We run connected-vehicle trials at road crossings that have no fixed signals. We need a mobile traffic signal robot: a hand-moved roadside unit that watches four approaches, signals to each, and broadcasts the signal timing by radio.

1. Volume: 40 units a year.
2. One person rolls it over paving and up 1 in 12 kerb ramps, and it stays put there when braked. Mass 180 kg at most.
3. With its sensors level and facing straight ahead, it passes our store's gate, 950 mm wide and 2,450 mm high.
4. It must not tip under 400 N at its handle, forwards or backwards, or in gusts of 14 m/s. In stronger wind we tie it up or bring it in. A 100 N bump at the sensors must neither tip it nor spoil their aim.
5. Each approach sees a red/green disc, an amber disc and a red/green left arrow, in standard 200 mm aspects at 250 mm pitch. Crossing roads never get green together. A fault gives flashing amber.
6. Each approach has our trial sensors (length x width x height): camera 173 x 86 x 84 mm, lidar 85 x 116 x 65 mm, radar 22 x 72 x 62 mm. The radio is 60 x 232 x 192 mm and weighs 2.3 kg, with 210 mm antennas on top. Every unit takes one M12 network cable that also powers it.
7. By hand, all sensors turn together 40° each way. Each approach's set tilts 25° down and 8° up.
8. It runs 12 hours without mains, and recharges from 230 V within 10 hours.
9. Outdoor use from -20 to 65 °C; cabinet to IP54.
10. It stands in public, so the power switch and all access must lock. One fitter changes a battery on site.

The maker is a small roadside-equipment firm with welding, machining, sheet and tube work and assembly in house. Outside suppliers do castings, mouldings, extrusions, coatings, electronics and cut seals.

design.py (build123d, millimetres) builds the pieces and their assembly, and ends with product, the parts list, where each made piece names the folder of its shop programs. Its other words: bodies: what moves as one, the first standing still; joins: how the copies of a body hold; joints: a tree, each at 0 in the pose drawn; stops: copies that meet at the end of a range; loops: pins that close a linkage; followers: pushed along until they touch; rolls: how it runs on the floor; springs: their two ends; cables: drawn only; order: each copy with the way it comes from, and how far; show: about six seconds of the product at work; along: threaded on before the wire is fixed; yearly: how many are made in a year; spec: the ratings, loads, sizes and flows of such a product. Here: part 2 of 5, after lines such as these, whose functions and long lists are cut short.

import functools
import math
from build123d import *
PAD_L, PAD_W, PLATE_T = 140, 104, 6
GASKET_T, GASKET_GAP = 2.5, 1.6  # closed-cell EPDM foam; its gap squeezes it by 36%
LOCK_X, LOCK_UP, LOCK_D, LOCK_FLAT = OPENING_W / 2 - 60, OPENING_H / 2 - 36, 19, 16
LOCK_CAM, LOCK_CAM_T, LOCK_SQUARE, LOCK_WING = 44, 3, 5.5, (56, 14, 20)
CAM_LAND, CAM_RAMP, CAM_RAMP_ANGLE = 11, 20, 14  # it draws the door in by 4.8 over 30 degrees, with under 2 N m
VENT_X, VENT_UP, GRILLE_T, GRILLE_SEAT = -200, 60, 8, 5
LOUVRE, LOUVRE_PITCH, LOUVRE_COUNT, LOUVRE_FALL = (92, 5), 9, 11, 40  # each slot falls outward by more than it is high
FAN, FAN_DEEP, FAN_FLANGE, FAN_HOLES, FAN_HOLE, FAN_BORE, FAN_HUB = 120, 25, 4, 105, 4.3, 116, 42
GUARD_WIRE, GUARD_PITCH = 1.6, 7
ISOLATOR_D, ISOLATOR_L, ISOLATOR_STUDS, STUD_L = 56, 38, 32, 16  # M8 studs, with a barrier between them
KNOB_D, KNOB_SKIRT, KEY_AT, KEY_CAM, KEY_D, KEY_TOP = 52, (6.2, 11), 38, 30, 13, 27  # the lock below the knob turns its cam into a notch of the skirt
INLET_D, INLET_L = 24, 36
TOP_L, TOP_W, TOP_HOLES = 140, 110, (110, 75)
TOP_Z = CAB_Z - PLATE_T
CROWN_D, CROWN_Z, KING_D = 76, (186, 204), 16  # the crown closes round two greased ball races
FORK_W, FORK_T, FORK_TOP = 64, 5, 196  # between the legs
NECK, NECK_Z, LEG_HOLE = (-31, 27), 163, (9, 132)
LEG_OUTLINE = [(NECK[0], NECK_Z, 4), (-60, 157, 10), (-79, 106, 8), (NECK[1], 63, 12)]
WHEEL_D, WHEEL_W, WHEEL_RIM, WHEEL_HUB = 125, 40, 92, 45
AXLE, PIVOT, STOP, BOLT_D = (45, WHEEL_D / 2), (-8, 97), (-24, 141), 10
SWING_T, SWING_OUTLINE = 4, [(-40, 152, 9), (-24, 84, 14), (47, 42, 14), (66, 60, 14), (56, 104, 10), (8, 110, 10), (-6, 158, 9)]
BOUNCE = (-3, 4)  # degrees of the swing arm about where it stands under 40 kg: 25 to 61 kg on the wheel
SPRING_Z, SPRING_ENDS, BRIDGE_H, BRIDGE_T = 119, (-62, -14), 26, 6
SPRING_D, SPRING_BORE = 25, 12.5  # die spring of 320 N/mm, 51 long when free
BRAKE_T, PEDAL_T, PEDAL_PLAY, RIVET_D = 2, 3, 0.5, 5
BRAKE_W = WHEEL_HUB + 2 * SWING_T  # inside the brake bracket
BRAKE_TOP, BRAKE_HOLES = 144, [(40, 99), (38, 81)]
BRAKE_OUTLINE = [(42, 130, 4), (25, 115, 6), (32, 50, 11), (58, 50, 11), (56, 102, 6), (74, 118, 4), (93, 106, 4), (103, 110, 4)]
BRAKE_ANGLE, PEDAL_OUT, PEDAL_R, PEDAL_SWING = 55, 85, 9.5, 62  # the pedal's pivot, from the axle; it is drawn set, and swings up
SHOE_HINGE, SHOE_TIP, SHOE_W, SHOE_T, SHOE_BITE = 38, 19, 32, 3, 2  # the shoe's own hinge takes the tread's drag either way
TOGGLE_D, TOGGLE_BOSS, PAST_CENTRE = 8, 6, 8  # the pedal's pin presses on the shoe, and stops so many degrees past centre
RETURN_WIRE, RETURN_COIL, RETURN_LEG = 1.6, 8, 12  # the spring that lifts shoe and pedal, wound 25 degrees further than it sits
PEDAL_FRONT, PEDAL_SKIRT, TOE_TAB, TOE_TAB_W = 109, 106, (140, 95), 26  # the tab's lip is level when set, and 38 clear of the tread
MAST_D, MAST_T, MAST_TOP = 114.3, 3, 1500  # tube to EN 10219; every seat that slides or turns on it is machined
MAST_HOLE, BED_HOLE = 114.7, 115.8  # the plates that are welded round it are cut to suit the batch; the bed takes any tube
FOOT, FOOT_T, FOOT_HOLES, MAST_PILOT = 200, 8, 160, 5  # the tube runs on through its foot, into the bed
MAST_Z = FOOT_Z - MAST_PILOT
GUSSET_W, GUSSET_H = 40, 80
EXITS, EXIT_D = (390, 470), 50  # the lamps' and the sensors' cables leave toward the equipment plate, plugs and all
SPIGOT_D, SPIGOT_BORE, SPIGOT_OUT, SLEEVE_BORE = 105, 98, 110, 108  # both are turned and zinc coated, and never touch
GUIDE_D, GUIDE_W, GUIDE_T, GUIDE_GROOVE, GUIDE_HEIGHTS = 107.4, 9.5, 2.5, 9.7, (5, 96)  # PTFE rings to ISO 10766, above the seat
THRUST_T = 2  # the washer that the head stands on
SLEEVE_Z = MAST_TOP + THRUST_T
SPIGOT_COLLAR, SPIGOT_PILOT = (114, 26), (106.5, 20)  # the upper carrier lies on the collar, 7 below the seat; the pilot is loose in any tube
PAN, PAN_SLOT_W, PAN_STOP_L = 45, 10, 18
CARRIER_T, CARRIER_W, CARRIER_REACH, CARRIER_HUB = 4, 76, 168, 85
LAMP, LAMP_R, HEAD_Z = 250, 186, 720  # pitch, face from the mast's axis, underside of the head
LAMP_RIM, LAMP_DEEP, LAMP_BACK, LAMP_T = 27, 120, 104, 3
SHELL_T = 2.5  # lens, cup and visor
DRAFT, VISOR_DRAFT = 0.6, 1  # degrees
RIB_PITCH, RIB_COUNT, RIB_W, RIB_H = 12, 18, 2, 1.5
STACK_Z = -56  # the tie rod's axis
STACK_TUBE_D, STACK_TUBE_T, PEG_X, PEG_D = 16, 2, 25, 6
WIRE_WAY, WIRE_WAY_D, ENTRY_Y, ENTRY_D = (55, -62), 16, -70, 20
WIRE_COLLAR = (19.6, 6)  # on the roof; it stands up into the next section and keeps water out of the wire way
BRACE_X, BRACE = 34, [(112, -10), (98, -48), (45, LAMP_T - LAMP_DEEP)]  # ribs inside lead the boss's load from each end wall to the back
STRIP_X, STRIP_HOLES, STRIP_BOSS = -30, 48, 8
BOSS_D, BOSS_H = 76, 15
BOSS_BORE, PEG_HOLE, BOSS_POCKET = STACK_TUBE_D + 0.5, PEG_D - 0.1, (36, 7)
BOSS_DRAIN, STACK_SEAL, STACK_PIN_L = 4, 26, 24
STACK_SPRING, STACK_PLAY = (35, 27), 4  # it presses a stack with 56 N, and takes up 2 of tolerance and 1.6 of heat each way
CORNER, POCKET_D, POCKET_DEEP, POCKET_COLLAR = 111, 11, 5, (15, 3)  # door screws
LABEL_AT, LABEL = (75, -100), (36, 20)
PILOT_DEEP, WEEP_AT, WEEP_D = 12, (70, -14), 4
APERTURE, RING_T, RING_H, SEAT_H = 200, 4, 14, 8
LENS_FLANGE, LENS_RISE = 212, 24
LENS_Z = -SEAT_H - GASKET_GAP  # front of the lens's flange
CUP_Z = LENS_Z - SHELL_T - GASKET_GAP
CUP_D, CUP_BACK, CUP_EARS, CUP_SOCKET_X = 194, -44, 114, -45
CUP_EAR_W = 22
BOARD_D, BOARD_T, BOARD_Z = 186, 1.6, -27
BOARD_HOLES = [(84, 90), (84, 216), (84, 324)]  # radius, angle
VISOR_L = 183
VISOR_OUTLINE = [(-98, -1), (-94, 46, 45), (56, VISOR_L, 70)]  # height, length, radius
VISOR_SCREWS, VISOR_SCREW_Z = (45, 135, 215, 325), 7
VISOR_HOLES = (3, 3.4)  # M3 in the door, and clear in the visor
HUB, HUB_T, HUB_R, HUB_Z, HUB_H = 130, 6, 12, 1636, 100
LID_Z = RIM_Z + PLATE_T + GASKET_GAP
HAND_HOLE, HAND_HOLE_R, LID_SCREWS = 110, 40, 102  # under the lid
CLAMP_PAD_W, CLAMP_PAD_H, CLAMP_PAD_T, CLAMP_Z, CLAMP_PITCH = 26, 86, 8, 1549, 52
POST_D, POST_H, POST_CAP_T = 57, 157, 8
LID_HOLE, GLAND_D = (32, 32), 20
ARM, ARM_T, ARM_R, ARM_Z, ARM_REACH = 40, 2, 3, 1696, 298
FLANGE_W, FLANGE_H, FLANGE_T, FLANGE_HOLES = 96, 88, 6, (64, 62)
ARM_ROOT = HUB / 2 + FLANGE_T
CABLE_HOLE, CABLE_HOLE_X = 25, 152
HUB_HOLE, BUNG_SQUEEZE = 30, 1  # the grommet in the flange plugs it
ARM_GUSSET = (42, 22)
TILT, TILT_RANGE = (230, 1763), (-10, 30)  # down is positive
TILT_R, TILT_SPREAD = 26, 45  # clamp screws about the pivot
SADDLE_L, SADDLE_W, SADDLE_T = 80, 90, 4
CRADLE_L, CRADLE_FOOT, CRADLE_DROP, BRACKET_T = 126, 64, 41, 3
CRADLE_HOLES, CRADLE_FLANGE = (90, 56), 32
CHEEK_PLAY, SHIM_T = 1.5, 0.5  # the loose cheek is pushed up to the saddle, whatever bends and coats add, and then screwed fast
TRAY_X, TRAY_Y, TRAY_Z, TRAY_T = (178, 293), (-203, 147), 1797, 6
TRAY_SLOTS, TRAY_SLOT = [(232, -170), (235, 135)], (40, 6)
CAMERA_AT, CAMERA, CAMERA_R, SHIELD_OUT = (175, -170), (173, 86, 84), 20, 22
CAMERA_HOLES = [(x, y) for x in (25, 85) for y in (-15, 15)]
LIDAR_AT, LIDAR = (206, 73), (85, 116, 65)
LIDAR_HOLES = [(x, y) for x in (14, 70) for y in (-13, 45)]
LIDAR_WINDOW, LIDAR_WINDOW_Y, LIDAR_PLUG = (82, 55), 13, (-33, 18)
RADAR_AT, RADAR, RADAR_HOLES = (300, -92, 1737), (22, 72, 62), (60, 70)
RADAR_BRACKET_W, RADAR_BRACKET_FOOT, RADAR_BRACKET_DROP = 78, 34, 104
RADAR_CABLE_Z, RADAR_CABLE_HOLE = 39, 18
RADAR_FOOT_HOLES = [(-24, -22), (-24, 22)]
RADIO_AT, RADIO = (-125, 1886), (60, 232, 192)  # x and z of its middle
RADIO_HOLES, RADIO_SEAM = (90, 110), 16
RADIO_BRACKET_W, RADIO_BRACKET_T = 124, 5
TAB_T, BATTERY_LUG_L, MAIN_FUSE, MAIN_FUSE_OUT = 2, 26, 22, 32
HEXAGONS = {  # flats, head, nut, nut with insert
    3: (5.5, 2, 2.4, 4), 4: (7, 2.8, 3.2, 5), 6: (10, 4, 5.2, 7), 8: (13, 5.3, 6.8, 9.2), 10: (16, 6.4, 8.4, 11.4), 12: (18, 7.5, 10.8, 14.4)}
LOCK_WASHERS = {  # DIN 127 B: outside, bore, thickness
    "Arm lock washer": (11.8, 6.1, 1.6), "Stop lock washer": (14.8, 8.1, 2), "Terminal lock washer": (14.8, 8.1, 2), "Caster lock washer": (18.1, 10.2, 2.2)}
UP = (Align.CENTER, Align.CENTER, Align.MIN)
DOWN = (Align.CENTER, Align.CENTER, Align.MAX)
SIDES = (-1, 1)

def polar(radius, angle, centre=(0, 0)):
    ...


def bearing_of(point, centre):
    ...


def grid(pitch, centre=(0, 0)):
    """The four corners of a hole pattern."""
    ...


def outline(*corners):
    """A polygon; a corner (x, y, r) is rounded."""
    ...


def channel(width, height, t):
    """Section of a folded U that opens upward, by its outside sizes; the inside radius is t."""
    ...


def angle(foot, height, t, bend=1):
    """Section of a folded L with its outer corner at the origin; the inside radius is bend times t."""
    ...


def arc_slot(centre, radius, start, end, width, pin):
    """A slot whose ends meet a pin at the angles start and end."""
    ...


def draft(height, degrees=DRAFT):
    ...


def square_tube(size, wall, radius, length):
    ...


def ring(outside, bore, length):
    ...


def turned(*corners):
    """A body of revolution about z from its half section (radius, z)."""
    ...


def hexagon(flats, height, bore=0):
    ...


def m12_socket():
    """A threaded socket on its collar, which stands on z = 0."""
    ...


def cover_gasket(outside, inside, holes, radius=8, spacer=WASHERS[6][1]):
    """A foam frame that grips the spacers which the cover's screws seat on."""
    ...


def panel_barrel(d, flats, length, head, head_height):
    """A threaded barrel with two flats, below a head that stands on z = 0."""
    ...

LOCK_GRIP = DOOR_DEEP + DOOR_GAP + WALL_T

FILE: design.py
def make_lock_barrel():
    with BuildPart() as barrel:
        add(panel_barrel(LOCK_D, LOCK_FLAT, LOCK_GRIP - 0.2, 23, 2.5))
        Cylinder(6.55, 4 * LOCK_GRIP, mode=Mode.SUBTRACT)
    return barrel.part


def make_lock_plug():
    with BuildPart() as plug:
        add(turned((0, -LOCK_GRIP), (6.5, -LOCK_GRIP), (6.5, 2.5), (0, 2.5)))
        with BuildSketch(Plane.XY.offset(2.7)):
            SlotOverall(*LOCK_WING[:2])
        extrude(amount=LOCK_WING[2])  # the wing that it is turned by
        Cylinder(6.5, 3, align=UP)
        with Locations((0, 0, 2.7 + LOCK_WING[2])):
            Box(2.3, 7.8, 8, mode=Mode.SUBTRACT)  # keyway
        with Locations((0, 0, -LOCK_GRIP)):
            Box(LOCK_SQUARE, LOCK_SQUARE, LOCK_CAM_T - 0.2, align=DOWN)
            Cylinder(2, 12, mode=Mode.SUBTRACT)  # M4
    return plug.part


def make_lock_cam():
    t = LOCK_CAM_T
    knee = t * math.tan(math.radians(CAM_RAMP_ANGLE / 2))
    tip = polar(CAM_RAMP, CAM_RAMP_ANGLE, (CAM_LAND, 0))
    with BuildPart() as cam:
        with BuildSketch(Plane.YZ.offset(-8)):  # its leading edge is bent up to a ramp, which draws the door onto its seal
            add(outline((-8, 0), (CAM_LAND, 0, 2 * t), tip, polar(t, 90 + CAM_RAMP_ANGLE, tip), (CAM_LAND - knee, t, t), (-8, t)))
        extrude(amount=LOCK_CAM + 8)
        fillet(cam.edges().filter_by(Axis.Z).group_by(Axis.Y)[0], 3)
        Box(LOCK_SQUARE + 0.2, LOCK_SQUARE + 0.2, t, align=UP, mode=Mode.SUBTRACT)
    return cam.part


def make_lock_nut():
    return hexagon(22, 3, LOCK_D)


def make_vent_grille():
    with BuildPart() as grille:
        with BuildSketch():
            RectangleRounded(FAN + 16, FAN + 16, 6)
        extrude(amount=GRILLE_T)
        chamfer(grille.edges().group_by(Axis.Z)[-1], 2)
        with Locations((0, 0, GRILLE_T / 2)), GridLocations(0, LOUVRE_PITCH, 1, LOUVRE_COUNT):
            Box(*LOUVRE, 2 * GRILLE_T, rotation=(LOUVRE_FALL, 0, 0), mode=Mode.SUBTRACT)  # louvres that shed rain
        with GridLocations(FAN_HOLES, FAN_HOLES, 2, 2):
            Cylinder(2.25, GRILLE_T, align=UP, mode=Mode.SUBTRACT)
            with Locations((0, 0, GRILLE_SEAT)):
                Cylinder(4.2, GRILLE_T, align=UP, mode=Mode.SUBTRACT)
    return grille.part


def make_fan_frame():
    """It blows toward its struts, into the cabinet."""
    with BuildPart() as fan:
        with BuildSketch(Plane.XY, Plane.XY.offset(FAN_DEEP - FAN_FLANGE)):
            RectangleRounded(FAN, FAN, 4)
            Circle(FAN_BORE / 2, mode=Mode.SUBTRACT)
            with GridLocations(FAN_HOLES, FAN_HOLES, 2, 2):
                Circle(FAN_HOLE / 2, mode=Mode.SUBTRACT)
        extrude(amount=FAN_FLANGE)
        add(ring(FAN - 0.4, FAN_BORE, FAN_DEEP))
        with GridLocations(FAN_HOLES, FAN_HOLES, 2, 2):
            add(ring(2 * FAN_HOLE, FAN_HOLE, FAN_DEEP))  # closed corners, for through bolts
        with BuildSketch(Plane.XY.offset(FAN_DEEP)):
            Circle(FAN_HUB / 2)
            Rectangle(FAN - 2, 4)
            Rectangle(4, FAN - 2)
        extrude(amount=-3)
        with Locations((0, 0, FAN_DEEP)):
            Cylinder(4, 18, align=DOWN)
    return fan.part


def make_fan_guard():
    with BuildPart() as guard:  # its wires are drawn square and in one plane
        with BuildSketch():
            for radius in range(FAN_BORE // 2, GUARD_PITCH, -GUARD_PITCH):
                Circle(radius + GUARD_WIRE / 2)
                Circle(radius - GUARD_WIRE / 2, mode=Mode.SUBTRACT)
            for slant in (45, 135):
                Rectangle(FAN_HOLES * math.sqrt(2), 2 * GUARD_WIRE, rotation=slant)
            with GridLocations(FAN_HOLES, FAN_HOLES, 2, 2):
                Circle(FAN_HOLE / 2 + 2)
                Circle(FAN_HOLE / 2, mode=Mode.SUBTRACT)
        extrude(amount=GUARD_WIRE)
    return guard.part


def make_fan_rotor():
    with BuildPart() as rotor:
        with Locations((0, 0, 11.8)):
            Cylinder(FAN_HUB / 2, 20)
            with PolarLocations(37, 7):
                Box(38, 26, 1.2, rotation=(40, 0, 0))
        with Locations((0, 0, FAN_DEEP)):
            Cylinder(4.05, 18.2, align=DOWN, mode=Mode.SUBTRACT)
    return rotor.part


STUDS = [(i * ISOLATOR_STUDS / 2, 0) for i in SIDES]  # live, switched


def key_cylinder(play):
    (under, over), cam, plug = KNOB_SKIRT, KEY_CAM / 2 + play, KEY_D / 2 + play
    return turned((0, under - play), (cam, under - play), (cam, over + play), (plug, over + play), (plug, KEY_TOP), (0, KEY_TOP))


def make_isolator_body():
    (under, over), cam = KNOB_SKIRT, KEY_CAM / 2
    with BuildPart() as body:
        add(panel_barrel(ISOLATOR_D, ISOLATOR_D - 2, ISOLATOR_L, 72, 6))
        with Locations((0, 0, -ISOLATOR_L)):
            Box(3, ISOLATOR_D - 10, STUD_L + 2, align=DOWN)
            with Locations(*STUDS):
                Cylinder(4, STUD_L, align=DOWN)
        Cylinder(5.05, 24, mode=Mode.SUBTRACT)
        with Locations((0, 0, -10)):
            Cylinder(8.05, 4, mode=Mode.SUBTRACT)  # room for the knob's contact disc
        with BuildPart():  # the lock's housing, which the knob's skirt runs into
            with Locations((0, -KEY_AT)):
                add(turned((0, 0), (cam + 3, 0), (cam + 3, over + 3, 2), (11, over + 3), (11, KEY_TOP, 2), (0, KEY_TOP)))
            with Locations((0, 0, under - 0.2)):
                Cylinder(KNOB_D / 2 + 0.3, KEY_TOP, align=UP, mode=Mode.SUBTRACT)
        with Locations((0, -KEY_AT)):
            add(key_cylinder(0.05), mode=Mode.SUBTRACT)
    return body.part


def make_isolator_knob():
    (under, over), skirt = KNOB_SKIRT, KNOB_D / 2
    with BuildPart() as knob:
        add(turned((0, -11.8), (8, -11.8), (8, -8.2), (5, -8.2), (5, under), (skirt, under), (skirt, over, 2), (0, over)))
        with PolarLocations(KEY_AT, 2, start_angle=180, angular_range=180):
            Cylinder(KEY_CAM / 2 + 0.2, over, align=UP, mode=Mode.SUBTRACT)  # notches for on and off
        with BuildSketch(Plane.XY.offset(over)):
            SlotOverall(44, 12, rotation=90)
        extrude(amount=KEY_TOP - over)
    return knob.part


def make_isolator_lock():
    """A quarter turn of the key brings its cam's flat round to the knob, and frees it."""
    with BuildPart() as lock:
        add(key_cylinder(0))
        split(bisect_by=Plane.YZ.offset(KEY_AT - KNOB_D / 2 - 0.6), keep=Keep.BOTTOM)
        with Locations((0, 0, KEY_TOP)):
            Box(2.3, 7.8, 12, align=DOWN, mode=Mode.SUBTRACT)  # keyway
    return lock.part


def make_isolator_nut():
    return hexagon(65, 9, ISOLATOR_D)


def make_mains_inlet():
    with BuildPart() as inlet:
        add(panel_barrel(INLET_D, INLET_D - 2, INLET_L, 34, 5))
        add(turned((0, 5), (14, 5), (14, 14, 3), (0, 14)))  # sealing cap
    return inlet.part


def make_inlet_nut():
    return hexagon(30, 5, INLET_D)


def make_earth_stud():
    return turned((0, 0), (5, 0), (5, 3), (3, 3), (3, 16), (0, 16))


def ring_lug(outside, bore, length, width, thickness):
    with BuildPart() as lug:  # its crimped barrel is drawn flat
        with BuildSketch():
            Circle(outside / 2)
            Rectangle(length, width, align=(Align.MIN, Align.CENTER))
            Circle(bore / 2, mode=Mode.SUBTRACT)
        extrude(amount=thickness)
    return lug.part


def make_earth_lug():
    return ring_lug(12, 6.4, 18, 5, 1)


def make_battery_lug():
    return ring_lug(16, 8.4, BATTERY_LUG_L, 9, TAB_T)


def make_isolator_lug():
    return make_battery_lug()


# ================================================================ caster
def caster_side(y):
    """The plane of a side plate, with x and z of the caster as its axes; it faces -y."""
    return Plane.XZ.offset(-y)


def hanging_channel(width, top, t, x):
    """A U that opens downward, across the caster, drawn out over the span x."""
    with BuildPart() as folded:
        with BuildSketch(Plane((x[1], 0, top), x_dir=(0, 1, 0), z_dir=(-1, 0, 0))):
            add(channel(width, top, t))
        extrude(amount=x[1] - x[0])
    return folded.part


def make_caster_plate():
    """With its upper race, the kingpin and the cap of the lower race."""
    (under, over), crown, pin = CROWN_Z, CROWN_D / 2, KING_D / 2
    with BuildPart() as plate:
        with BuildSketch(Plane.XY.offset(TOP_Z)):
            RectangleRounded(TOP_L, TOP_W, 8)
            with Locations(*grid(TOP_HOLES)):
                Circle(5.5, mode=Mode.SUBTRACT)
        extrude(amount=PLATE_T)
        add(turned((0, under - 6), (22, under - 6, 3), (22, under - 0.05), (pin, under - 0.05), (pin, over + 0.05), (crown - 3, over + 0.05), (crown - 3, over + 2),
                   (crown + 2, over + 2), (crown + 2, TOP_Z), (0, TOP_Z)))
    return plate.part


def make_swivel_seal():
    return ring(CROWN_D - 1, CROWN_D - 6, 2)


def spring_bridge(width, way):
    """A plate across the caster with a pilot for the spring's front (way 1) or rear end."""
    with BuildPart() as bridge:
        with Locations(Plane((SPRING_ENDS[way > 0], 0, SPRING_Z), x_dir=(0, 1, 0), z_dir=(way, 0, 0))):
            Box(width, BRIDGE_H, BRIDGE_T, align=UP)
            Cylinder(SPRING_BORE / 2 - 0.75, 8, align=DOWN)
    return bridge.part


def make_caster_fork():
    (under, over), outer = CROWN_Z, FORK_W / 2 + FORK_T
    with BuildPart() as fork:
        add(hanging_channel(2 * outer, FORK_TOP, FORK_T, (-WHEEL_D, WHEEL_D)))
        with BuildSketch(caster_side(0)):
            add(outline((NECK[0], FORK_TOP), *LEG_OUTLINE, (NECK[1], FORK_TOP)))
            with Locations(PIVOT, STOP):
                Circle(BOLT_D / 2, mode=Mode.SUBTRACT)
            with Locations(LEG_HOLE):
                Circle(3, mode=Mode.SUBTRACT)
        extrude(amount=outer, both=True, mode=Mode.INTERSECT)
        add(turned((0, under), (CROWN_D / 2, under), (CROWN_D / 2, over, 4), (0, over)))
        with BuildSketch(Plane.XY.offset(NECK_Z)):  # the crown runs down into the legs' backs
            Circle(CROWN_D / 2)
            Circle(CROWN_D / 2 - FORK_T, mode=Mode.SUBTRACT)
            Rectangle(2 * CROWN_D, FORK_W - 20, mode=Mode.SUBTRACT)
        extrude(amount=under - NECK_Z)
        with Locations((0, 0, under)):
            Cylinder(KING_D / 2 + 0.05, over - under, align=UP, mode=Mode.SUBTRACT)
        add(spring_bridge(FORK_W, -1))
    return fork.part


def caster_bolt(grip, nut=True):
    """Its head stands on z = 0; it is drawn in one with its nut."""
    flats, head, high, _ = HEXAGONS[BOLT_D]
    with BuildPart() as bolt:
        add(hexagon(flats, head))
        Cylinder(BOLT_D / 2, grip + (high + 2) * nut, align=DOWN)
        if nut:
            with Locations((0, 0, -grip - high)):
                add(hexagon(flats, high))
    return bolt.part


def make_fork_bolt():
    return caster_bolt(FORK_W + 2 * FORK_T)


def make_pivot_bolt():
    return caster_bolt(FORK_W / 2 + FORK_T - WHEEL_HUB / 2, nut=False)


def make_axle_bolt():
    return caster_bolt(BRAKE_W + 2 * BRAKE_T)


def make_suspension_spring():
    return ring(SPRING_D, SPRING_BORE, SPRING_ENDS[1] - SPRING_ENDS[0])


def make_swing_arm():
    middle = bearing_of(STOP, PIVOT)
    with BuildPart() as arm:
        with BuildSketch(caster_side(0)):
            add(outline(*SWING_OUTLINE))
            add(arc_slot(PIVOT, math.dist(PIVOT, STOP), middle - BOUNCE[1], middle - BOUNCE[0], BOLT_D + 0.6, BOLT_D), mode=Mode.SUBTRACT)
        extrude(amount=WHEEL_HUB / 2 + SWING_T, both=True)
        with Locations(caster_side(0)), Locations(PIVOT):
            Cylinder(10, FORK_W - 0.2)
            Cylinder(BOLT_D / 2 + 0.05, FORK_W, mode=Mode.SUBTRACT)
        with Locations(caster_side(0)), Locations(AXLE):
            Cylinder(BOLT_D / 2, FORK_W, mode=Mode.SUBTRACT)
        Box(4 * WHEEL_D, WHEEL_HUB, 4 * WHEEL_D, mode=Mode.SUBTRACT)
        add(spring_bridge(WHEEL_HUB, 1))
    return arm.part


WHEEL_BEARING_D = 32


def make_wheel_centre():
    rim, seat, half = WHEEL_RIM / 2, WHEEL_BEARING_D / 2, WHEEL_W / 2 - 1
    face = [(seat, half), (seat + 4, half), (seat + 6, half - 3), (rim - 9, half - 3), (rim - 9, half - 8), (rim - 5, half - 8), (rim - 4, half), (rim, half)]
    return turned(*[(r, -z) for r, z in face], *face[::-1])


def make_wheel_tread():
    rim, tread, half = WHEEL_RIM / 2, WHEEL_D / 2, WHEEL_W / 2
    return turned((rim, -half), (tread, -half, 12), (tread, half, 12), (rim, half))


def make_wheel_bearings():
    seat, half = WHEEL_BEARING_D / 2 - 0.03, WHEEL_W / 2 - 1
    face = [(5.05, WHEEL_HUB / 2), (9, WHEEL_HUB / 2), (9, half + 1.2), (seat + 2, half + 1.2), (seat + 2, half + 0.2), (seat, half + 0.2)]  # with its thread guards
    return turned(*[(r, -z) for r, z in face], *face[::-1])


def on_tread(along, out):
    """A point by its way along the shoe, from where that bites, and its height over the axle."""
    return polar(along, BRAKE_ANGLE - 90, polar(out, BRAKE_ANGLE, AXLE))


SHOE_UNDER = WHEEL_D / 2 - SHOE_BITE
PEDAL, SHOE = on_tread(0, PEDAL_OUT), on_tread(-SHOE_HINGE, SHOE_UNDER + SHOE_T)
TOGGLE_R = (PEDAL_OUT - SHOE_UNDER - SHOE_T - TOGGLE_D / 2) / math.cos(math.radians(PAST_CENTRE))
TOGGLE = polar(TOGGLE_R, BRAKE_ANGLE + 180 - PAST_CENTRE, PEDAL)
TOGGLE_STOP = polar(TOGGLE_BOSS + RIVET_D / 2, BRAKE_ANGLE + 90, TOGGLE)
BRAKE_WEB = (BRAKE_OUTLINE[0][0],  # the raised pedal stops on its front edge
             PEDAL[0] - (PEDAL_R - (BRAKE_TOP - BRAKE_T - PEDAL[1]) * math.cos(math.radians(PEDAL_SWING))) / math.sin(math.radians(PEDAL_SWING)))


def make_brake_bracket():
    """With its rivets: the shoe's hinge, the pedal's pivot and the pedal's stops."""
    (back, front), fold, outer = BRAKE_WEB, BRAKE_TOP - 2 * BRAKE_T - 1, BRAKE_W / 2 + BRAKE_T
    with BuildPart() as bracket:
        add(hanging_channel(2 * outer, BRAKE_TOP, BRAKE_T, (0, WHEEL_D)))
        with BuildSketch(caster_side(0)):
            add(outline((back, BRAKE_TOP), *BRAKE_OUTLINE, (BRAKE_OUTLINE[-1][0], fold, 4), (front, fold), (front, BRAKE_TOP)))
            with Locations(AXLE):
                Circle(BOLT_D / 2, mode=Mode.SUBTRACT)
            with Locations(*BRAKE_HOLES):
                Circle(3.5, mode=Mode.SUBTRACT)
        extrude(amount=outer, both=True, mode=Mode.INTERSECT)
        for way in SIDES:
            for (x, z), long in ((SHOE, outer), (PEDAL, outer), (TOGGLE_STOP, BRAKE_T + PEDAL_T + 1)):
                with Locations(Plane((x, way * outer, z), z_dir=(0, way, 0))):
                    add(turned((0, -long), (RIVET_D / 2, -long), (RIVET_D / 2, 0), (3.8, 0), (3.8, 2, 1.5), (0, 2)))
    return bracket.part


def make_brake_shoe():
    with BuildPart() as shoe:
        with BuildSketch(caster_side(0)):
            add(outline(*[on_tread(along, SHOE_UNDER + up) for along, up in ((-SHOE_HINGE, 0), (SHOE_TIP, 0), (SHOE_TIP, SHOE_T), (-SHOE_HINGE, SHOE_T))]))
            with Locations(SHOE):
                Circle(RIVET_D / 2 + 2.5)
                Circle(RIVET_D / 2 + 0.05, mode=Mode.SUBTRACT)
        extrude(amount=SHOE_W / 2, both=True)
        with Locations(Plane((SHOE[0], 0.1 - BRAKE_W / 2, SHOE[1]), z_dir=(0, 1, 0))):
            add(ring(RIVET_D + 2, RIVET_D + 0.1, BRAKE_W - 0.2))  # its knuckle, which the spring sits on
    return shoe.part


RETURN_ENDS = ((BRAKE_WEB[0] + 2, BRAKE_TOP - BRAKE_T - RETURN_WIRE / 2), on_tread(RETURN_LEG - SHOE_HINGE, SHOE_UNDER - RETURN_WIRE / 2))  # under the web, under the shoe
RETURN_Y = (SHOE_W / 2 + RETURN_COIL - RETURN_WIRE, SHOE_W / 2 + RETURN_WIRE)


def make_brake_spring():
    """Its coils are drawn as a plain ring."""
    mean, wire = RIVET_D / 2 + 1.3 + RETURN_WIRE / 2, RETURN_WIRE / 2
    with BuildPart() as spring:
        with Locations(Plane((SHOE[0], SHOE_W / 2 + 0.4, SHOE[1]), z_dir=(0, 1, 0))):
            add(ring(2 * (mean + wire), 2 * (mean - wire), RETURN_COIL - 0.8))
        for (x, z), y in zip(RETURN_ENDS, RETURN_Y):
            u, v = polar(mean + 0.2, bearing_of((x, z), SHOE) - 30, SHOE)
            with BuildLine() as leg:
                FilletPolyline((u, y, v), (x, y, z), (x, y - RETURN_COIL, z), radius=RETURN_WIRE)
            with BuildSketch(Plane(leg.wire() @ 0, z_dir=leg.wire() % 0)):
                Circle(wire)
            sweep(path=leg.wire())
    return spring.part


def make_brake_pedal():
    t, half, top, (tip, lip) = PEDAL_T, BRAKE_W / 2 - PEDAL_PLAY, PEDAL[1] + PEDAL_R, TOE_TAB
    front, knee = PEDAL_FRONT, PEDAL_FRONT + 6
    with BuildPart() as pedal:
        with BuildSketch(caster_side(0)):
            add(outline((PEDAL[0], top), PEDAL, TOGGLE, polar(TOGGLE_BOSS, -90, TOGGLE), (front, TOGGLE[1] - TOGGLE_BOSS), (front, top, 2 * t)))
            for centre, radius in ((PEDAL, PEDAL_R), (TOGGLE, TOGGLE_BOSS)):
                with Locations(centre):
                    Circle(radius)
            with Locations(PEDAL):
                Circle(RIVET_D / 2 + 0.05, mode=Mode.SUBTRACT)
        extrude(amount=half, both=True)
        Box(4 * WHEEL_D, 2 * (half - t), 4 * WHEEL_D, mode=Mode.SUBTRACT)
        with BuildSketch(caster_side(0)):  # tread plate, skirt and toggle pin
            add(outline((PEDAL[0], top), (PEDAL[0], top - t), (front - t, top - t, t), (front - t, PEDAL_SKIRT), (front, PEDAL_SKIRT), (front, top, 2 * t)))
            with Locations(TOGGLE):
                Circle(TOGGLE_D / 2)
        extrude(amount=half, both=True)
        with BuildSketch(caster_side(half)):
            add(outline((front, PEDAL_SKIRT), (front - t, PEDAL_SKIRT), (knee - t, lip, 2 * t), (tip, lip), (tip, lip + t), (knee - 1, lip + t, t)))
        extrude(amount=TOE_TAB_W)
    return pedal.part


# ================================================================ mast
STACK_R = LAMP_R + STACK_Z
CARRIER_Z = (HEAD_Z - BOSS_H - CARRIER_T, HEAD_Z + 3 * LAMP + BOSS_H + STACK_PLAY)
ENTRY_Z = HEAD_Z + LAMP / 2 + ENTRY_Y
SPIGOT_IN = SPIGOT_PILOT[1] + SPIGOT_COLLAR[1]  # below the seat
MAST_L, SPIGOT_L = MAST_TOP - SPIGOT_COLLAR[1] - MAST_Z, SPIGOT_IN + SPIGOT_OUT
SPIGOT_Z = MAST_TOP - SPIGOT_IN
STOP_TIP = MAST_D / 2 + CLAMP_PAD_T + LOCK_WASHERS["Stop lock washer"][2] - PAN_STOP_L  # the pan stop screw's tip, from the axis
PAN_SLOT_FLOOR = STOP_TIP * math.cos(math.radians(PAN)) - 3.8 * math.sin(math.radians(PAN))


def make_mast_tube():
    with BuildPart() as tube:
        add(ring(MAST_D, MAST_D - 2 * MAST_T, MAST_L))
        with Locations(*[(0, 0, z - MAST_Z) for z in EXITS]):
            Cylinder(EXIT_D / 2, MAST_D, rotation=(-90, 0, 0), align=UP, mode=Mode.SUBTRACT)
        with Locations((0, 0, ENTRY_Z - MAST_Z)):
            with PolarLocations(0, 4):
                Cylinder(ENTRY_D / 2, MAST_D, rotation=(0, 90, 0), align=UP, mode=Mode.SUBTRACT)
    return tube.part


def make_mast_spigot():
    bore, fit, collar, outside, pilot = SPIGOT_BORE / 2, SPIGOT_PILOT[0] / 2, SPIGOT_COLLAR[0] / 2, SPIGOT_D / 2, SPIGOT_PILOT[1]
    with BuildPart() as spigot:
        add(turned((bore, 0), (fit - 1, 0), (fit, 1), (fit, pilot), (collar - 2.5, pilot), (collar, pilot + 2.5),  # groove for the weld
                   (collar, SPIGOT_IN - 0.5), (collar - 0.5, SPIGOT_IN), (outside, SPIGOT_IN), (outside, SPIGOT_L - 1), (outside - 1, SPIGOT_L), (bore, SPIGOT_L)))
        with Locations(*[(0, 0, SPIGOT_IN + height) for height in GUIDE_HEIGHTS]):
            add(ring(GUIDE_D, GUIDE_D - 2 * GUIDE_T, GUIDE_GROOVE), mode=Mode.SUBTRACT)
        with Locations((0, PAN_SLOT_FLOOR, CLAMP_Z - SPIGOT_Z)):
            Box(2 * MAST_D, MAST_D, PAN_SLOT_W, align=(Align.CENTER, Align.MIN, Align.CENTER), mode=Mode.SUBTRACT)
    return spigot.part


def make_guide_band():
    return ring(GUIDE_D, GUIDE_D - 2 * GUIDE_T, GUIDE_W)  # drawn without its slanting gap


def make_thrust_washer():
    return ring(SPIGOT_COLLAR[0] + 1, SPIGOT_D + 1, THRUST_T)


def make_mast_foot():
    with BuildPart() as foot:
        with BuildSketch():
            RectangleRounded(FOOT, FOOT, 10)
            Circle(MAST_HOLE / 2, mode=Mode.SUBTRACT)
            with GridLocations(FOOT_HOLES, FOOT_HOLES, 2, 2):
                Circle(6.75, mode=Mode.SUBTRACT)
        extrude(amount=FOOT_T)
    return foot.part


def gusset(width, height, thickness):
    with BuildPart() as plate:
        with BuildSketch():
            add(outline((6, 0), (width, 0), (width, 5), (5, height), (0, height), (0, 6)))
        extrude(amount=thickness)
    return plate.part


def make_mast_gusset():
    return gusset(GUSSET_W, GUSSET_H, PLATE_T)


def make_head_carrier():
    with BuildPart() as carrier:
        with BuildSketch():
            Circle(CARRIER_HUB)
            SlotOverall(2 * CARRIER_REACH, CARRIER_W)
            SlotOverall(2 * CARRIER_REACH, CARRIER_W, rotation=90)
            Circle(MAST_HOLE / 2, mode=Mode.SUBTRACT)
            with PolarLocations(STACK_R, 4):
                Circle(5.5, mode=Mode.SUBTRACT)
                with Locations((0, PEG_X)):
                    Circle(PEG_D / 2 + 0.2, mode=Mode.SUBTRACT)
        extrude(amount=CARRIER_T)
    return carrier.part


# ================================================================ signal lamp
MOUTH_Z = -LAMP_T - GASKET_GAP  # the housing's rim
SLANT = math.atan2(LAMP / 2 - LAMP_BACK / 2, LAMP_DEEP - LAMP_RIM)
BACK_Z = LAMP_T - LAMP_DEEP  # inside of the housing's back
SEAT_Z = -POCKET_DEEP - LAMP_T  # where the door's corners seat


def housing_plan(inset, front):
    """Plan of the housing, inset from its outer faces, from the back to z = front."""
    mouth, rim = LAMP / 2 - inset + draft(front - MOUTH_Z), LAMP / 2 - inset - draft(LAMP_RIM + MOUTH_Z)
    knee = -LAMP_RIM + inset * math.tan(SLANT / 2)
    back = LAMP_BACK / 2 - inset * math.tan(math.pi / 4 - SLANT / 2)
    side = [(back, inset - LAMP_DEEP, 8 - inset), (rim, knee, 5 - inset), (mouth, front)]
    return outline(*side, *[(-c[0], *c[1:]) for c in side[::-1]])


def housing_room():
    """The room inside the housing, with its bosses left standing."""
    with BuildPart() as room:
        with BuildSketch(Plane.XZ):
            add(housing_plan(LAMP_T, MOUTH_Z))
        extrude(amount=LAMP / 2, both=True)
        mouth = LAMP / 2 - SHELL_T
        back = mouth - draft(LAMP_DEEP + MOUTH_Z)
        with BuildSketch(Plane.YZ):
            add(outline((-back, -LAMP_DEEP), (back, -LAMP_DEEP), (mouth, MOUTH_Z), (-mouth, MOUTH_Z)))
        extrude(amount=LAMP / 2, both=True, mode=Mode.INTERSECT)
        with Locations(*[(x, y, SEAT_Z) for x, y in grid((2 * CORNER, 2 * CORNER))]):
            Cone(4.5 + draft(50), 4.5, 50, align=DOWN, mode=Mode.SUBTRACT)
            Cone(1.7 - draft(PILOT_DEEP), 1.7, PILOT_DEEP, align=DOWN)
        with Locations(*[(STRIP_X, i * STRIP_HOLES / 2, BACK_Z) for i in SIDES]):
            Cone(3.3 + draft(STRIP_BOSS), 3.3, STRIP_BOSS, align=UP, mode=Mode.SUBTRACT)
            Cylinder(1.2, STRIP_BOSS, align=UP)
        with BuildSketch(*[Plane.YZ.offset(i * BRACE_X) for i in SIDES]):
            for way in SIDES:
                add(outline(*[(way * y, z) for y, z in [(LAMP / 2, BRACE[0][1]), *BRACE, (LAMP / 2, BACK_Z)]]))
        extrude(amount=RIB_W / 2, both=True, mode=Mode.SUBTRACT)
    return room.part


def housing_end_holes(way):
    """What the side core of the top (way 1) or the bottom wall takes out."""
    with BuildPart() as holes:
        with BuildSketch(Plane.XZ.offset(-way * (LAMP / 2 - 3))):
            with Locations((0, STACK_Z)):
                Circle(BOSS_BORE / 2)
            with Locations(WIRE_WAY):
                Circle((WIRE_WAY_D if way > 0 else ENTRY_D) / 2)
            if way < 0:
                with Locations((-PEG_X, STACK_Z), (PEG_X, STACK_Z)):
                    Circle(PEG_D / 2 + 0.1)
                with Locations(WEEP_AT):
                    Circle(WEEP_D / 2)  # the housing only sheds rain; lens, gaskets and cup seal the LEDs
        extrude(amount=3, both=True)
    return holes.part

def make_lamp_housing():
    lift = RIB_H / math.sin(SLANT)
    start, end = (LAMP / 2 - 4, -LAMP_RIM - 4 / math.tan(SLANT)), (LAMP / 2 - 36, -LAMP_RIM - 36 / math.tan(SLANT))
    with BuildPart() as housing:
        with BuildSketch(Plane.XZ):
            add(housing_plan(0, MOUTH_Z))
        extrude(amount=LAMP / 2, both=True)
        with BuildSketch(*[Plane.XZ.offset((k - (RIB_COUNT - 1) / 2) * RIB_PITCH) for k in range(RIB_COUNT)]):
            for i in SIDES:
                add(outline((i * (start[0] - 1), start[1] + 1), (i * (start[0] - 1.5), start[1] - lift - 2), (i * (end[0] - 1), end[1] - lift - 1), (i * (end[0] - 4), end[1] - lift - 1)))
        extrude(amount=RIB_W / 2, both=True)
        add(housing_room(), mode=Mode.SUBTRACT)
        with Locations(*[(x, y, SEAT_Z - PILOT_DEEP - 2) for x, y in grid((2 * CORNER, 2 * CORNER))]):
            Cone(2.7 + draft(40), 2.7, 40, align=DOWN, mode=Mode.SUBTRACT)  # the corner bosses are cored from behind
        for way in SIDES:
            add(housing_end_holes(way), mode=Mode.SUBTRACT)
        with Locations((-PEG_X, LAMP / 2, STACK_Z), (PEG_X, LAMP / 2, STACK_Z)):
            Cone(PEG_D / 2 - 0.1, PEG_D / 2 - 0.3, 3, rotation=(-90, 0, 0), align=UP)  # pegs that key the next section
        with Locations(Location((WIRE_WAY[0], LAMP / 2, WIRE_WAY[1]), (-90, 0, 0))):
            add(ring(WIRE_COLLAR[0], WIRE_WAY_D, WIRE_COLLAR[1]))
        with Locations((0, ENTRY_Y, -LAMP_DEEP)):
            Cylinder(ENTRY_D / 2, LAMP_T, align=UP, mode=Mode.SUBTRACT)
    return housing.part


def make_wire_way_cap():
    """It grips the top section's collar."""
    bore, height = WIRE_COLLAR[0] / 2 - 0.3, WIRE_COLLAR[1]
    return turned((bore, 0), (bore + 1.5, 0), (bore + 1.5, height + 1.5, 1), (0, height + 1.5), (0, height), (bore, height))


RING_R = APERTURE / 2 + RING_T
LIP, LIP_R = LAMP - 2 * LAMP_T - 1, 3  # over the door's locating lip
DOOR_GASKET, LENS_GASKET = (LAMP - 0.6, LAMP - 0.6, 2), (LENS_FLANGE - 1, APERTURE - 0.6)
CUP_SCREWS = [polar(CUP_EARS, a) for a in (45, 135, 225, 315)]


def door_pockets():
    with BuildPart() as pockets:
        with GridLocations(2 * CORNER, 2 * CORNER, 2, 2):
            Cone(POCKET_D / 2 - 0.2, POCKET_D / 2, POCKET_DEEP, align=DOWN)
    return pockets.part


def lamp_door_moulding():
    bore, seat, (collar, proud) = APERTURE / 2, SEAT_H - LAMP_T, POCKET_COLLAR
    with BuildPart() as door:
        with BuildSketch():
            RectangleRounded(LAMP, LAMP - 2, 3)
            Circle(bore + 1, mode=Mode.SUBTRACT)
        extrude(amount=-LAMP_T)
        chamfer(door.faces().sort_by(Axis.Z)[-1].outer_wire().edges(), 1)
        add(turned((bore + draft(seat), -SEAT_H), (RING_R - draft(seat), -SEAT_H), (RING_R, -LAMP_T), (RING_R, 0), (RING_R - draft(RING_H), RING_H),
                   (bore + draft(RING_H + LAMP_T), RING_H), (bore, -LAMP_T)))  # ring for the visor, seat for the lens
        with BuildSketch(Plane.XY.offset(-LAMP_T)):
            RectangleRounded(LIP, LIP, LIP_R)
            RectangleRounded(LIP - 3.6, LIP - 3.6, 1.2, mode=Mode.SUBTRACT)
        extrude(amount=-3)
        with Locations(*[(x, y, -LAMP_T) for x, y in grid((2 * CORNER, 2 * CORNER))]):
            Cone(7.2, 7.4, POCKET_DEEP, align=DOWN)
            Cylinder(2.3, POCKET_DEEP, align=DOWN, mode=Mode.SUBTRACT)
        add(door_pockets(), mode=Mode.SUBTRACT)
        with GridLocations(2 * CORNER, 2 * CORNER, 2, 2):
            add(turned((POCKET_D / 2, 0), (collar / 2, 0), (collar / 2 - 0.2, proud), (POCKET_D / 2 + 0.2, proud)))
        with BuildSketch():
            with Locations(LABEL_AT):
                RectangleRounded(*LABEL, 2)
        extrude(amount=-0.6, mode=Mode.SUBTRACT)
        with Locations(*[(x, y, CUP_Z) for x, y in CUP_SCREWS]):
            Cone(3.8, 4, -CUP_Z - LAMP_T, align=UP)
            Cylinder(1.45, -CUP_Z - LAMP_T, align=UP, mode=Mode.SUBTRACT)
    return door.part


def with_visor_holes(moulding, d):
    with BuildPart() as drilled:
        add(moulding)
        with Locations(*[Rot(0, 0, a) * Pos(RING_R, 0, VISOR_SCREW_Z) for a in VISOR_SCREWS]):
            Cylinder(d / 2, 3 * RING_T, rotation=(0, 90, 0), mode=Mode.SUBTRACT)
    return drilled.part


def make_lamp_door():
    return with_visor_holes(lamp_door_moulding(), VISOR_HOLES[0])


def make_lamp_door_gasket():
    with BuildPart() as gasket:
        with BuildSketch():
            RectangleRounded(*DOOR_GASKET)
            RectangleRounded(LIP, LIP, LIP_R, mode=Mode.SUBTRACT)
        extrude(amount=GASKET_T)
    return gasket.part


def make_lens_gasket():
    return ring(*LENS_GASKET, GASKET_T)


def lens_dome(inset):
    """The lens's outer shape above its flange, or with an inset the room inside it."""
    foot, shoulder = APERTURE / 2 - 0.4 - inset, 2 - LENS_Z - 0.6 * inset
    edge, top = foot - 0.3, LENS_RISE + 2 - LENS_Z - inset
    radius = (edge**2 + (top - shoulder) ** 2) / (2 * (top - shoulder))
    with BuildPart() as dome:
        with BuildSketch(Plane.XZ):
            with BuildLine():
                Polyline((0, top), (0, -SHELL_T), (foot + 0.06, -SHELL_T), (edge, shoulder))
                RadiusArc((edge, shoulder), (0, top), -radius)
            make_face()
        revolve(axis=Axis.Z)
    return dome.part


def make_lens():
    with BuildPart() as lens:
        with BuildSketch():
            Circle(LENS_FLANGE / 2)
            Rectangle(CUP_EARS, 16, rotation=45, align=(Align.MIN, Align.CENTER))
            with Locations(CUP_SCREWS[0]):
                Circle(4.3, mode=Mode.SUBTRACT)  # a fork on one of the door's bosses keys it
        extrude(amount=-SHELL_T)
        add(lens_dome(0))
        add(lens_dome(SHELL_T), mode=Mode.SUBTRACT)
    return lens.part


BOARD_SCREWS = [polar(*hole) for hole in BOARD_HOLES]
CUP_SOCKET = Plane((CUP_SOCKET_X, 0, CUP_BACK), x_dir=(0, 1, 0), z_dir=(0, 0, -1)).location


def cup_room():
    """The room inside the cup, with the board's bosses left standing."""
    floor = CUP_BACK + SHELL_T
    with BuildPart() as room:
        add(turned((0, floor), (CUP_D / 2 - 2, floor, 3), (CUP_D / 2, CUP_Z), (0, CUP_Z)))
        with Locations(*[(x, y, floor) for x, y in BOARD_SCREWS]):
            Cone(3.5, 3.3, BOARD_Z - floor, align=UP, mode=Mode.SUBTRACT)
            Cone(1.2 - draft(BOARD_Z - floor), 1.2, BOARD_Z - floor, align=UP)
    return room.part


def make_lamp_cup():
    with BuildPart() as cup:
        add(turned((0, CUP_BACK), (CUP_D / 2 - 2.2 + SHELL_T, CUP_BACK, 3 + SHELL_T), (CUP_D / 2 + SHELL_T, CUP_Z), (0, CUP_Z)))
        with BuildSketch(Plane.XY.offset(CUP_Z)):
            Circle(LENS_FLANGE / 2)
            SlotCenterToCenter(2 * CUP_EARS, CUP_EAR_W, rotation=45)
            SlotCenterToCenter(2 * CUP_EARS, CUP_EAR_W, rotation=135)
            with Locations(*CUP_SCREWS):
                Circle(2, mode=Mode.SUBTRACT)
        extrude(amount=-SHELL_T)
        add(cup_room(), mode=Mode.SUBTRACT)
        with Locations(CUP_SOCKET):
            add(m12_socket())
    return cup.part


def lamp_board():
    with BuildPart() as board:
        with BuildSketch():
            Circle(BOARD_D / 2)
            with Locations(*BOARD_SCREWS):
                Circle(1.6, mode=Mode.SUBTRACT)
        extrude(amount=BOARD_T)
    return board.part


def make_disc_lamp_board():
    return lamp_board()


def make_amber_lamp_board():
    return lamp_board()


def make_arrow_lamp_board():
    return lamp_board()


def visor_core():
    """The room under the visor: a cone, cut to the visor's side view."""
    foot, top = [RING_R + 0.05 - draft(z, VISOR_DRAFT) for z in (-2, VISOR_L + 10)]
    with BuildPart() as core:
        with Locations((0, 0, -2)):
            Cone(foot, top, VISOR_L + 12, rotation=(0, 0, -90), align=UP)
        with BuildSketch(Plane.YZ):
            add(outline(*VISOR_OUTLINE, (LAMP, VISOR_L), (LAMP, VISOR_OUTLINE[0][1])))
        extrude(amount=LAMP, both=True, mode=Mode.INTERSECT)
    return core.part


def visor_moulding():
    with BuildPart() as visor:
        thicken(visor_core().faces().filter_by(GeomType.CONE)[0], amount=SHELL_T)
        split(bisect_by=Plane.XY)
    return visor.part


def make_visor():
    return with_visor_holes(visor_moulding(), VISOR_HOLES[1])


BOSS_DRAIN_Z = BOSS_H - BOSS_POCKET[1] + BOSS_DRAIN / 2 + 0.3


def end_boss_blank():
    """In the upper boss the pocket takes the stack's spring, and the recess its seal; the lower boss lies the other way up."""
    bore, outside, pocket, floor, recess = BOSS_BORE / 2, BOSS_D / 2, BOSS_POCKET[0] / 2, BOSS_H - BOSS_POCKET[1], STACK_SEAL / 2 + 0.5
    return turned((bore, GASKET_GAP), (recess, GASKET_GAP), (recess, 0.5), (recess + 0.5, 0), (outside - 1, 0), (outside, 1), (outside, BOSS_H - 1), (outside - 1, BOSS_H),
                  (pocket + 0.5, BOSS_H), (pocket, BOSS_H - 0.5), (pocket, floor), (bore, floor))


def make_end_boss():
    with BuildPart() as boss:
        add(end_boss_blank())
        with GridLocations(2 * PEG_X, 0, 2, 1):
            Cylinder(PEG_HOLE / 2, BOSS_H, align=UP, mode=Mode.SUBTRACT)
        with Locations((0, 0, BOSS_DRAIN_Z)):
            Cylinder(BOSS_DRAIN / 2, BOSS_D, rotation=(-90, 0, 0), align=UP, mode=Mode.SUBTRACT)  # drains the pocket, toward the mast
    return boss.part


def make_stack_seal():
    """It grips the stack's tube, and the upper boss squeezes it onto the roof."""
    return ring(STACK_SEAL, STACK_TUBE_D - 1, GASKET_T)


def make_stack_spring():
    return ring(*STACK_SPRING, BOSS_POCKET[1] + STACK_PLAY)


def make_lower_stack_pin():
    return turned((0, 0), (PEG_D / 2, 0), (PEG_D / 2, STACK_PIN_L), (0, STACK_PIN_L))


def make_upper_stack_pin():
    return make_lower_stack_pin()


STACK_TUBE_L = 3 * LAMP + 2 * BOSS_H + STACK_PLAY  # the tie rod clamps the carriers on this tube; only the spring presses the housings


def make_stack_tube():
    return ring(STACK_TUBE_D, STACK_TUBE_D - 2 * STACK_TUBE_T, STACK_TUBE_L)


STRIP = (16.5, 63, 13)


def make_terminal_strip():
    with BuildPart() as strip:
        Box(8, STRIP[1] - 2, 2.5, align=UP)
        with GridLocations(0, 8, 1, 8):
            Box(STRIP[0], 7, 6.5, align=UP)
            with GridLocations(10.4, 0, 2, 1):
                Cylinder(2.4, STRIP[2], align=UP)
        with GridLocations(0, STRIP_HOLES, 1, 2):
            Cylinder(1.55, 2.5, align=UP, mode=Mode.SUBTRACT)
            with Locations((0, 0, 2.5)):
                Cylinder(3, STRIP[2], align=UP, mode=Mode.SUBTRACT)
    return strip.part


# ================================================================ sensor head
PAN_SLEEVE_L = HUB_Z - SLEEVE_Z
CLAMP_HEIGHTS = (-CLAMP_PITCH / 2, 0, CLAMP_PITCH / 2)  # the middle hole of the rear pad takes the stop screw
ARM_L = ARM_REACH - ARM_T - ARM_ROOT
TILT_SCREWS = [(0, 0), polar(TILT_R, -90 - TILT_SPREAD), polar(TILT_R, -90 + TILT_SPREAD)]
HUB_CABLE_Z = ARM_Z - HUB_Z - PLATE_T


def pan_sleeve_blank():
    bore, outside = SLEEVE_BORE / 2, MAST_D / 2
    return turned((bore + 0.7, 0), (outside, 0), (outside, PAN_SLEEVE_L), (bore, PAN_SLEEVE_L), (bore, 0.7))


def make_pan_sleeve():
    with BuildPart() as sleeve:
        add(pan_sleeve_blank())
        for height in CLAMP_HEIGHTS:
            with Locations((0, 0, CLAMP_Z + height - SLEEVE_Z)):
                with PolarLocations(0, 4 if height else 1, start_angle=90):
                    Cylinder(4.5, MAST_D, rotation=(0, 90, 0), align=UP, mode=Mode.SUBTRACT)
    return sleeve.part


def clamp_pad(heights):
    with BuildPart() as pad:
        with BuildSketch():
            RectangleRounded(CLAMP_PAD_W, CLAMP_PAD_H, 6)
            with Locations(*[(0, h) for h in heights]):
                Circle(4, mode=Mode.SUBTRACT)  # M8
        extrude(amount=CLAMP_PAD_T)
    return pad.part


def make_clamp_pad():
    return clamp_pad(CLAMP_HEIGHTS[::2])


def make_stop_pad():
    return clamp_pad(CLAMP_HEIGHTS)


def make_hub_floor():
    with BuildPart() as floor:
        with BuildSketch():
            RectangleRounded(HUB, HUB, HUB_R)
            Circle(MAST_D / 2 - 7, mode=Mode.SUBTRACT)
        extrude(amount=PLATE_T)
    return floor.part


def make_hub_box():
    with BuildPart() as box:
        add(square_tube(HUB, HUB_T, HUB_R, HUB_H))
        with BuildSketch(Plane.XZ, Plane.YZ):
            with Locations((0, HUB_CABLE_Z)):
                Circle(HUB_HOLE / 2)
                with Locations(*grid(FLANGE_HOLES)):
                    Circle(3)  # M6
        extrude(amount=HUB, both=True, mode=Mode.SUBTRACT)
    return box.part


LID_HOLES = grid((LID_SCREWS, LID_SCREWS))  # the first two hold the radio's bracket too


def make_hub_rim():
    """With the lid off, a hand reaches through it to lead each plug from its arm down the mast."""
    with BuildPart() as rim:
        with BuildSketch():
            RectangleRounded(HUB, HUB, HUB_R)
            RectangleRounded(HAND_HOLE, HAND_HOLE, HAND_HOLE_R, mode=Mode.SUBTRACT)
            with Locations(*LID_HOLES):
                Circle(3, mode=Mode.SUBTRACT)  # M6
        extrude(amount=PLATE_T)
    return rim.part


def make_lid_gasket():
    return cover_gasket((HUB, HUB), (HAND_HOLE, HAND_HOLE), LID_HOLES, HAND_HOLE_R)


def make_hub_lid():
    with BuildPart() as lid:
        with BuildSketch():
            RectangleRounded(HUB, HUB, HUB_R)
            Circle(10, mode=Mode.SUBTRACT)
            with Locations(LID_HOLE):
                Circle(GLAND_D / 2, mode=Mode.SUBTRACT)  # M20 x 1.5
            with Locations(*LID_HOLES):
                Circle(3.3, mode=Mode.SUBTRACT)
        extrude(amount=PLATE_T)
    return lid.part


def make_antenna_post():
    return ring(POST_D, POST_D - 2 * MAST_T, POST_H)


def make_post_cap():
    return ring(POST_D, 12, POST_CAP_T)  # M12


def make_sensor_arm():
    with BuildPart() as arm:
        add(square_tube(ARM, ARM_T, ARM_R, ARM_L))
        with Locations((0, 0, CABLE_HOLE_X - ARM_ROOT)):
            Cylinder(CABLE_HOLE / 2, ARM, rotation=(90, 0, 0), align=UP, mode=Mode.SUBTRACT)
    return arm.part


def make_arm_flange():
    with BuildPart() as flange:
        with BuildSketch():
            RectangleRounded(FLANGE_W, FLANGE_H, 8)
            Circle(CABLE_HOLE / 2, mode=Mode.SUBTRACT)
            with Locations(*grid(FLANGE_HOLES)):
                Circle(3.3, mode=Mode.SUBTRACT)
        extrude(amount=FLANGE_T)
    return flange.part


def make_arm_gusset():
    return gusset(*ARM_GUSSET, SADDLE_T)


def make_arm_cap():
    with BuildPart() as cap:
        with BuildSketch():
            RectangleRounded(ARM, ARM, ARM_R)
        extrude(amount=ARM_T)
    return cap.part


SADDLE_BASE = ARM_Z + ARM / 2 - TILT[1]


def saddle_side(bottom, hole):
    half, shoulder = SADDLE_L / 2, SADDLE_BASE + 22
    with BuildSketch() as side:
        add(outline((-half, bottom), (half, bottom), (half, shoulder, 6), (12, 13, 10), (-12, 13, 10), (-half, shoulder, 6)))
        with Locations(*TILT_SCREWS):
            Circle(hole / 2, mode=Mode.SUBTRACT)
    return side.sketch


def make_tilt_saddle():
    """The origin is the tilt pivot."""
    with BuildPart() as saddle:
        with BuildSketch(Plane.YZ):
            with Locations((0, SADDLE_BASE)):
                add(channel(SADDLE_W, SADDLE_L, SADDLE_T))
        extrude(amount=SADDLE_L / 2, both=True)
        with BuildSketch(Plane.XZ):
            add(saddle_side(SADDLE_BASE, 6.3))
        extrude(amount=SADDLE_W, both=True, mode=Mode.INTERSECT)
    return saddle.part


def make_tilt_shim():
    """Stuck to the saddle, it keeps coat from rubbing on coat."""
    with BuildPart() as shim:
        with BuildSketch():
            add(saddle_side(SADDLE_BASE + 2 * SADDLE_T + 1, 7))
        extrude(amount=SHIM_T)
    return shim.part


CRADLE_W = SADDLE_W + 2 * (SHIM_T + BRACKET_T)


def cradle_side(way, play):
    """A folded angle on the left (way 1) or right of the saddle; the origin is the tilt pivot."""
    top, half, foot = TRAY_Z - TILT[1], CRADLE_L / 2, CRADLE_FOOT / 2
    with BuildPart() as side:
        with BuildSketch(Plane((0, way * CRADLE_W / 2, top), x_dir=(0, -way, 0), z_dir=(way, 0, 0))):
            add(angle(CRADLE_FLANGE, CRADLE_L, BRACKET_T))
        extrude(amount=half, both=True)
        with BuildSketch(Plane.XZ):
            add(outline((-half, top), (-half, top - 14, 4), (-foot, -CRADLE_DROP, 8), (foot, -CRADLE_DROP, 8), (half, top - 14, 4), (half, top)))
            Circle(3.15, mode=Mode.SUBTRACT)
            for middle in (-90 - TILT_SPREAD, -90 + TILT_SPREAD):
                add(arc_slot((0, 0), TILT_R, middle + TILT_RANGE[0], middle + TILT_RANGE[1], 6.6, 6), mode=Mode.SUBTRACT)
        extrude(amount=CRADLE_W, both=True, mode=Mode.INTERSECT)
        with BuildSketch(Plane.XY.offset(top)):
            with Locations(*grid(CRADLE_HOLES)):
                if play:
                    SlotCenterToCenter(2 * play, 5.5, rotation=90)
                else:
                    Circle(2.75)
        extrude(amount=-BRACKET_T, mode=Mode.SUBTRACT)
    return side.part


def make_tilt_cradle():
    return cradle_side(-1, 0)


def make_tilt_cheek():
    return cradle_side(1, CHEEK_PLAY)


def shifted(points, by):
    return [(x + by[0], y + by[1]) for x, y in points]


TRAY_TAPS = grid(CRADLE_HOLES, (TILT[0], 0)) + shifted(RADAR_FOOT_HOLES, RADAR_AT)
TRAY_HOLES = shifted(CAMERA_HOLES, CAMERA_AT) + shifted(LIDAR_HOLES, LIDAR_AT)


def make_sensor_tray():
    """The origin lies on the mast's axis."""
    with BuildPart() as tray:
        with BuildSketch():
            add(outline(*[(TRAY_X[i], TRAY_Y[j], 5) for i, j in ((0, 0), (1, 0), (1, 1), (0, 1))]))
            for holes, d in ((TRAY_TAPS, 5), (TRAY_HOLES, 4.5)):
                with Locations(*holes):
                    Circle(d / 2, mode=Mode.SUBTRACT)
            with Locations(*TRAY_SLOTS):
                SlotOverall(*TRAY_SLOT, mode=Mode.SUBTRACT)
        extrude(amount=TRAY_T)
    return tray.part


def make_radar_bracket():
    """The origin is the middle of the radar's back."""
    top = TRAY_Z - RADAR_AT[2]
    with BuildPart() as bracket:
        with BuildSketch(Plane((0, 0, top), x_dir=(-1, 0, 0), z_dir=(0, -1, 0))):
            add(angle(RADAR_BRACKET_FOOT, RADAR_BRACKET_DROP, BRACKET_T))
        extrude(amount=RADAR_BRACKET_W / 2, both=True)
        fillet(bracket.edges().filter_by(Axis.X).group_by(Axis.Z)[0], 8)
        with BuildSketch(Plane.YZ):
            Circle(20)
            with Locations((0, RADAR_CABLE_Z)):
                Circle(RADAR_CABLE_HOLE / 2)
            with Locations(*grid(RADAR_HOLES)):
                Circle(2.25)
        extrude(amount=-BRACKET_T, mode=Mode.SUBTRACT)
        with Locations(*[(x, y, top) for x, y in RADAR_FOOT_HOLES]):
            Cylinder(2.75, BRACKET_T, align=DOWN, mode=Mode.SUBTRACT)
    return bracket.part


RADIO_BACK = RADIO_AT[0] + RADIO[0] / 2
RADIO_UP = RADIO_AT[1] - LID_Z - PLATE_T


def make_radio_bracket():
    """The origin is the middle of the hub's lid."""
    foot, t = LID_HOLES[0][0] + 11 - RADIO_BACK, RADIO_BRACKET_T
    with BuildPart() as bracket:
        with BuildSketch(Plane.XZ):
            with Locations((RADIO_BACK, 0)):
                add(angle(foot, RADIO_UP + RADIO_HOLES[1] / 2 + 14, t, bend=1.5))
        extrude(amount=RADIO_BRACKET_W / 2, both=True)
        fillet(bracket.edges().filter_by(Axis.X).group_by(Axis.Z)[-1], 8)
        with BuildSketch(Plane.YZ.offset(RADIO_BACK)):
            with Locations(*grid(RADIO_HOLES, (0, RADIO_UP))):
                Circle(3.3)
        extrude(amount=t, mode=Mode.SUBTRACT)
        with Locations(*LID_HOLES[:2]):
            Cylinder(3.3, t, align=UP, mode=Mode.SUBTRACT)
    return bracket.part


# ================================================================ sensors, as bought: they look along +x and stand on z = 0
PLUG_OUT, TAP_DEEP, CAMERA_SEAM = 14, 10, 14
CAMERA_SOCKET = Plane((0, 20, 28), x_dir=(0, 0, -1), z_dir=(-1, 0, 0)).location
CAMERA_FACE = Plane((CAMERA[0], 0, CAMERA[2] / 2), x_dir=(0, 1, 0), z_dir=(1, 0, 0))
CAMERA_PANE, CAMERA_LIGHT = (0, 9, 52, 32), (0, -20, 42, 9)  # across, up, width, height


def make_camera_body():
    length, width, height = CAMERA
    with BuildPart() as body:
        with BuildSketch(CAMERA_FACE):
            RectangleRounded(width - 4, height, CAMERA_R)
        extrude(amount=-length)
        fillet(body.edges().group_by(Axis.X)[0], 9)
        with BuildSketch(CAMERA_FACE):
            RectangleRounded(width - 8, height - 4, CAMERA_R - 2)
        extrude(amount=-4, mode=Mode.SUBTRACT)
        with BuildSketch(CAMERA_FACE.offset(CAMERA_SEAM - length)):
            Rectangle(2 * width, 2 * height)
            RectangleRounded(width - 5.6, height - 1.6, CAMERA_R - 0.8, mode=Mode.SUBTRACT)
        extrude(amount=1, mode=Mode.SUBTRACT)  # seam of the rear cover
        with BuildSketch(*[Plane.XZ.offset(i * (width / 2 - 2)) for i in SIDES]):
            with Locations((CAMERA_SEAM + 10, height - 28)):
                Circle(3.2)
                Circle(2.4, mode=Mode.SUBTRACT)
        extrude(amount=1, both=True, mode=Mode.SUBTRACT)  # its sunk screws
        with Locations(CAMERA_SOCKET):
            add(m12_socket())
        with Locations(*CAMERA_HOLES):
            Cylinder(2, TAP_DEEP, align=UP, mode=Mode.SUBTRACT)
    return body.part


def make_camera_bezel():
    with BuildPart() as bezel:
        with BuildSketch(CAMERA_FACE.offset(-4)):
            RectangleRounded(CAMERA[1] - 8, CAMERA[2] - 4, CAMERA_R - 2)
            RectangleRounded(CAMERA[1] - 18, CAMERA[2] - 16, CAMERA_R - 7, mode=Mode.SUBTRACT)
        extrude(amount=6)
    return bezel.part


def camera_panes():
    with BuildSketch() as panes:
        for across, up, width, height in (CAMERA_PANE, CAMERA_LIGHT):
            with Locations((across, up)):
                RectangleRounded(width, height, 4)
    return panes.sketch


def make_camera_face():
    with BuildPart() as face:
        with BuildSketch(CAMERA_FACE.offset(-4)):
            RectangleRounded(CAMERA[1] - 18, CAMERA[2] - 16, CAMERA_R - 7)
            add(camera_panes(), mode=Mode.SUBTRACT)
        extrude(amount=5)
    return face.part


def make_camera_window():
    with BuildPart() as window:
        with BuildSketch(CAMERA_FACE.offset(-4)):
            with Locations(CAMERA_PANE[:2]):
                RectangleRounded(*CAMERA_PANE[2:], 4)
        extrude(amount=3)
    return window.part


def make_camera_illuminator():
    with BuildPart() as light:
        with BuildSketch(CAMERA_FACE.offset(-4)):
            with Locations(CAMERA_LIGHT[:2]):
                RectangleRounded(*CAMERA_LIGHT[2:], 4)
        extrude(amount=4)
    return light.part


def make_camera_sunshield():
    length, width, height = CAMERA
    with BuildPart() as shield:
        with BuildSketch(CAMERA_FACE.offset(SHIELD_OUT)):
            RectangleRounded(width + 1, height + 5, CAMERA_R + 2.5)
            RectangleRounded(width - 4, height, CAMERA_R, mode=Mode.SUBTRACT)
        extrude(amount=-length - SHIELD_OUT)
        with BuildSketch(Plane.XZ):
            add(outline((16, height + 4), (8, height - 22), (length + SHIELD_OUT - 8, height - 22, 5), (length + SHIELD_OUT, height + 4)))
        extrude(amount=width, both=True, mode=Mode.INTERSECT)
    return shield.part


LIDAR_FACE = Plane((LIDAR[0], LIDAR_WINDOW_Y, LIDAR[2] / 2), x_dir=(0, 1, 0), z_dir=(1, 0, 0))
LIDAR_SOCKET = Plane((0, *LIDAR_PLUG), x_dir=(0, 1, 0), z_dir=(-1, 0, 0)).location
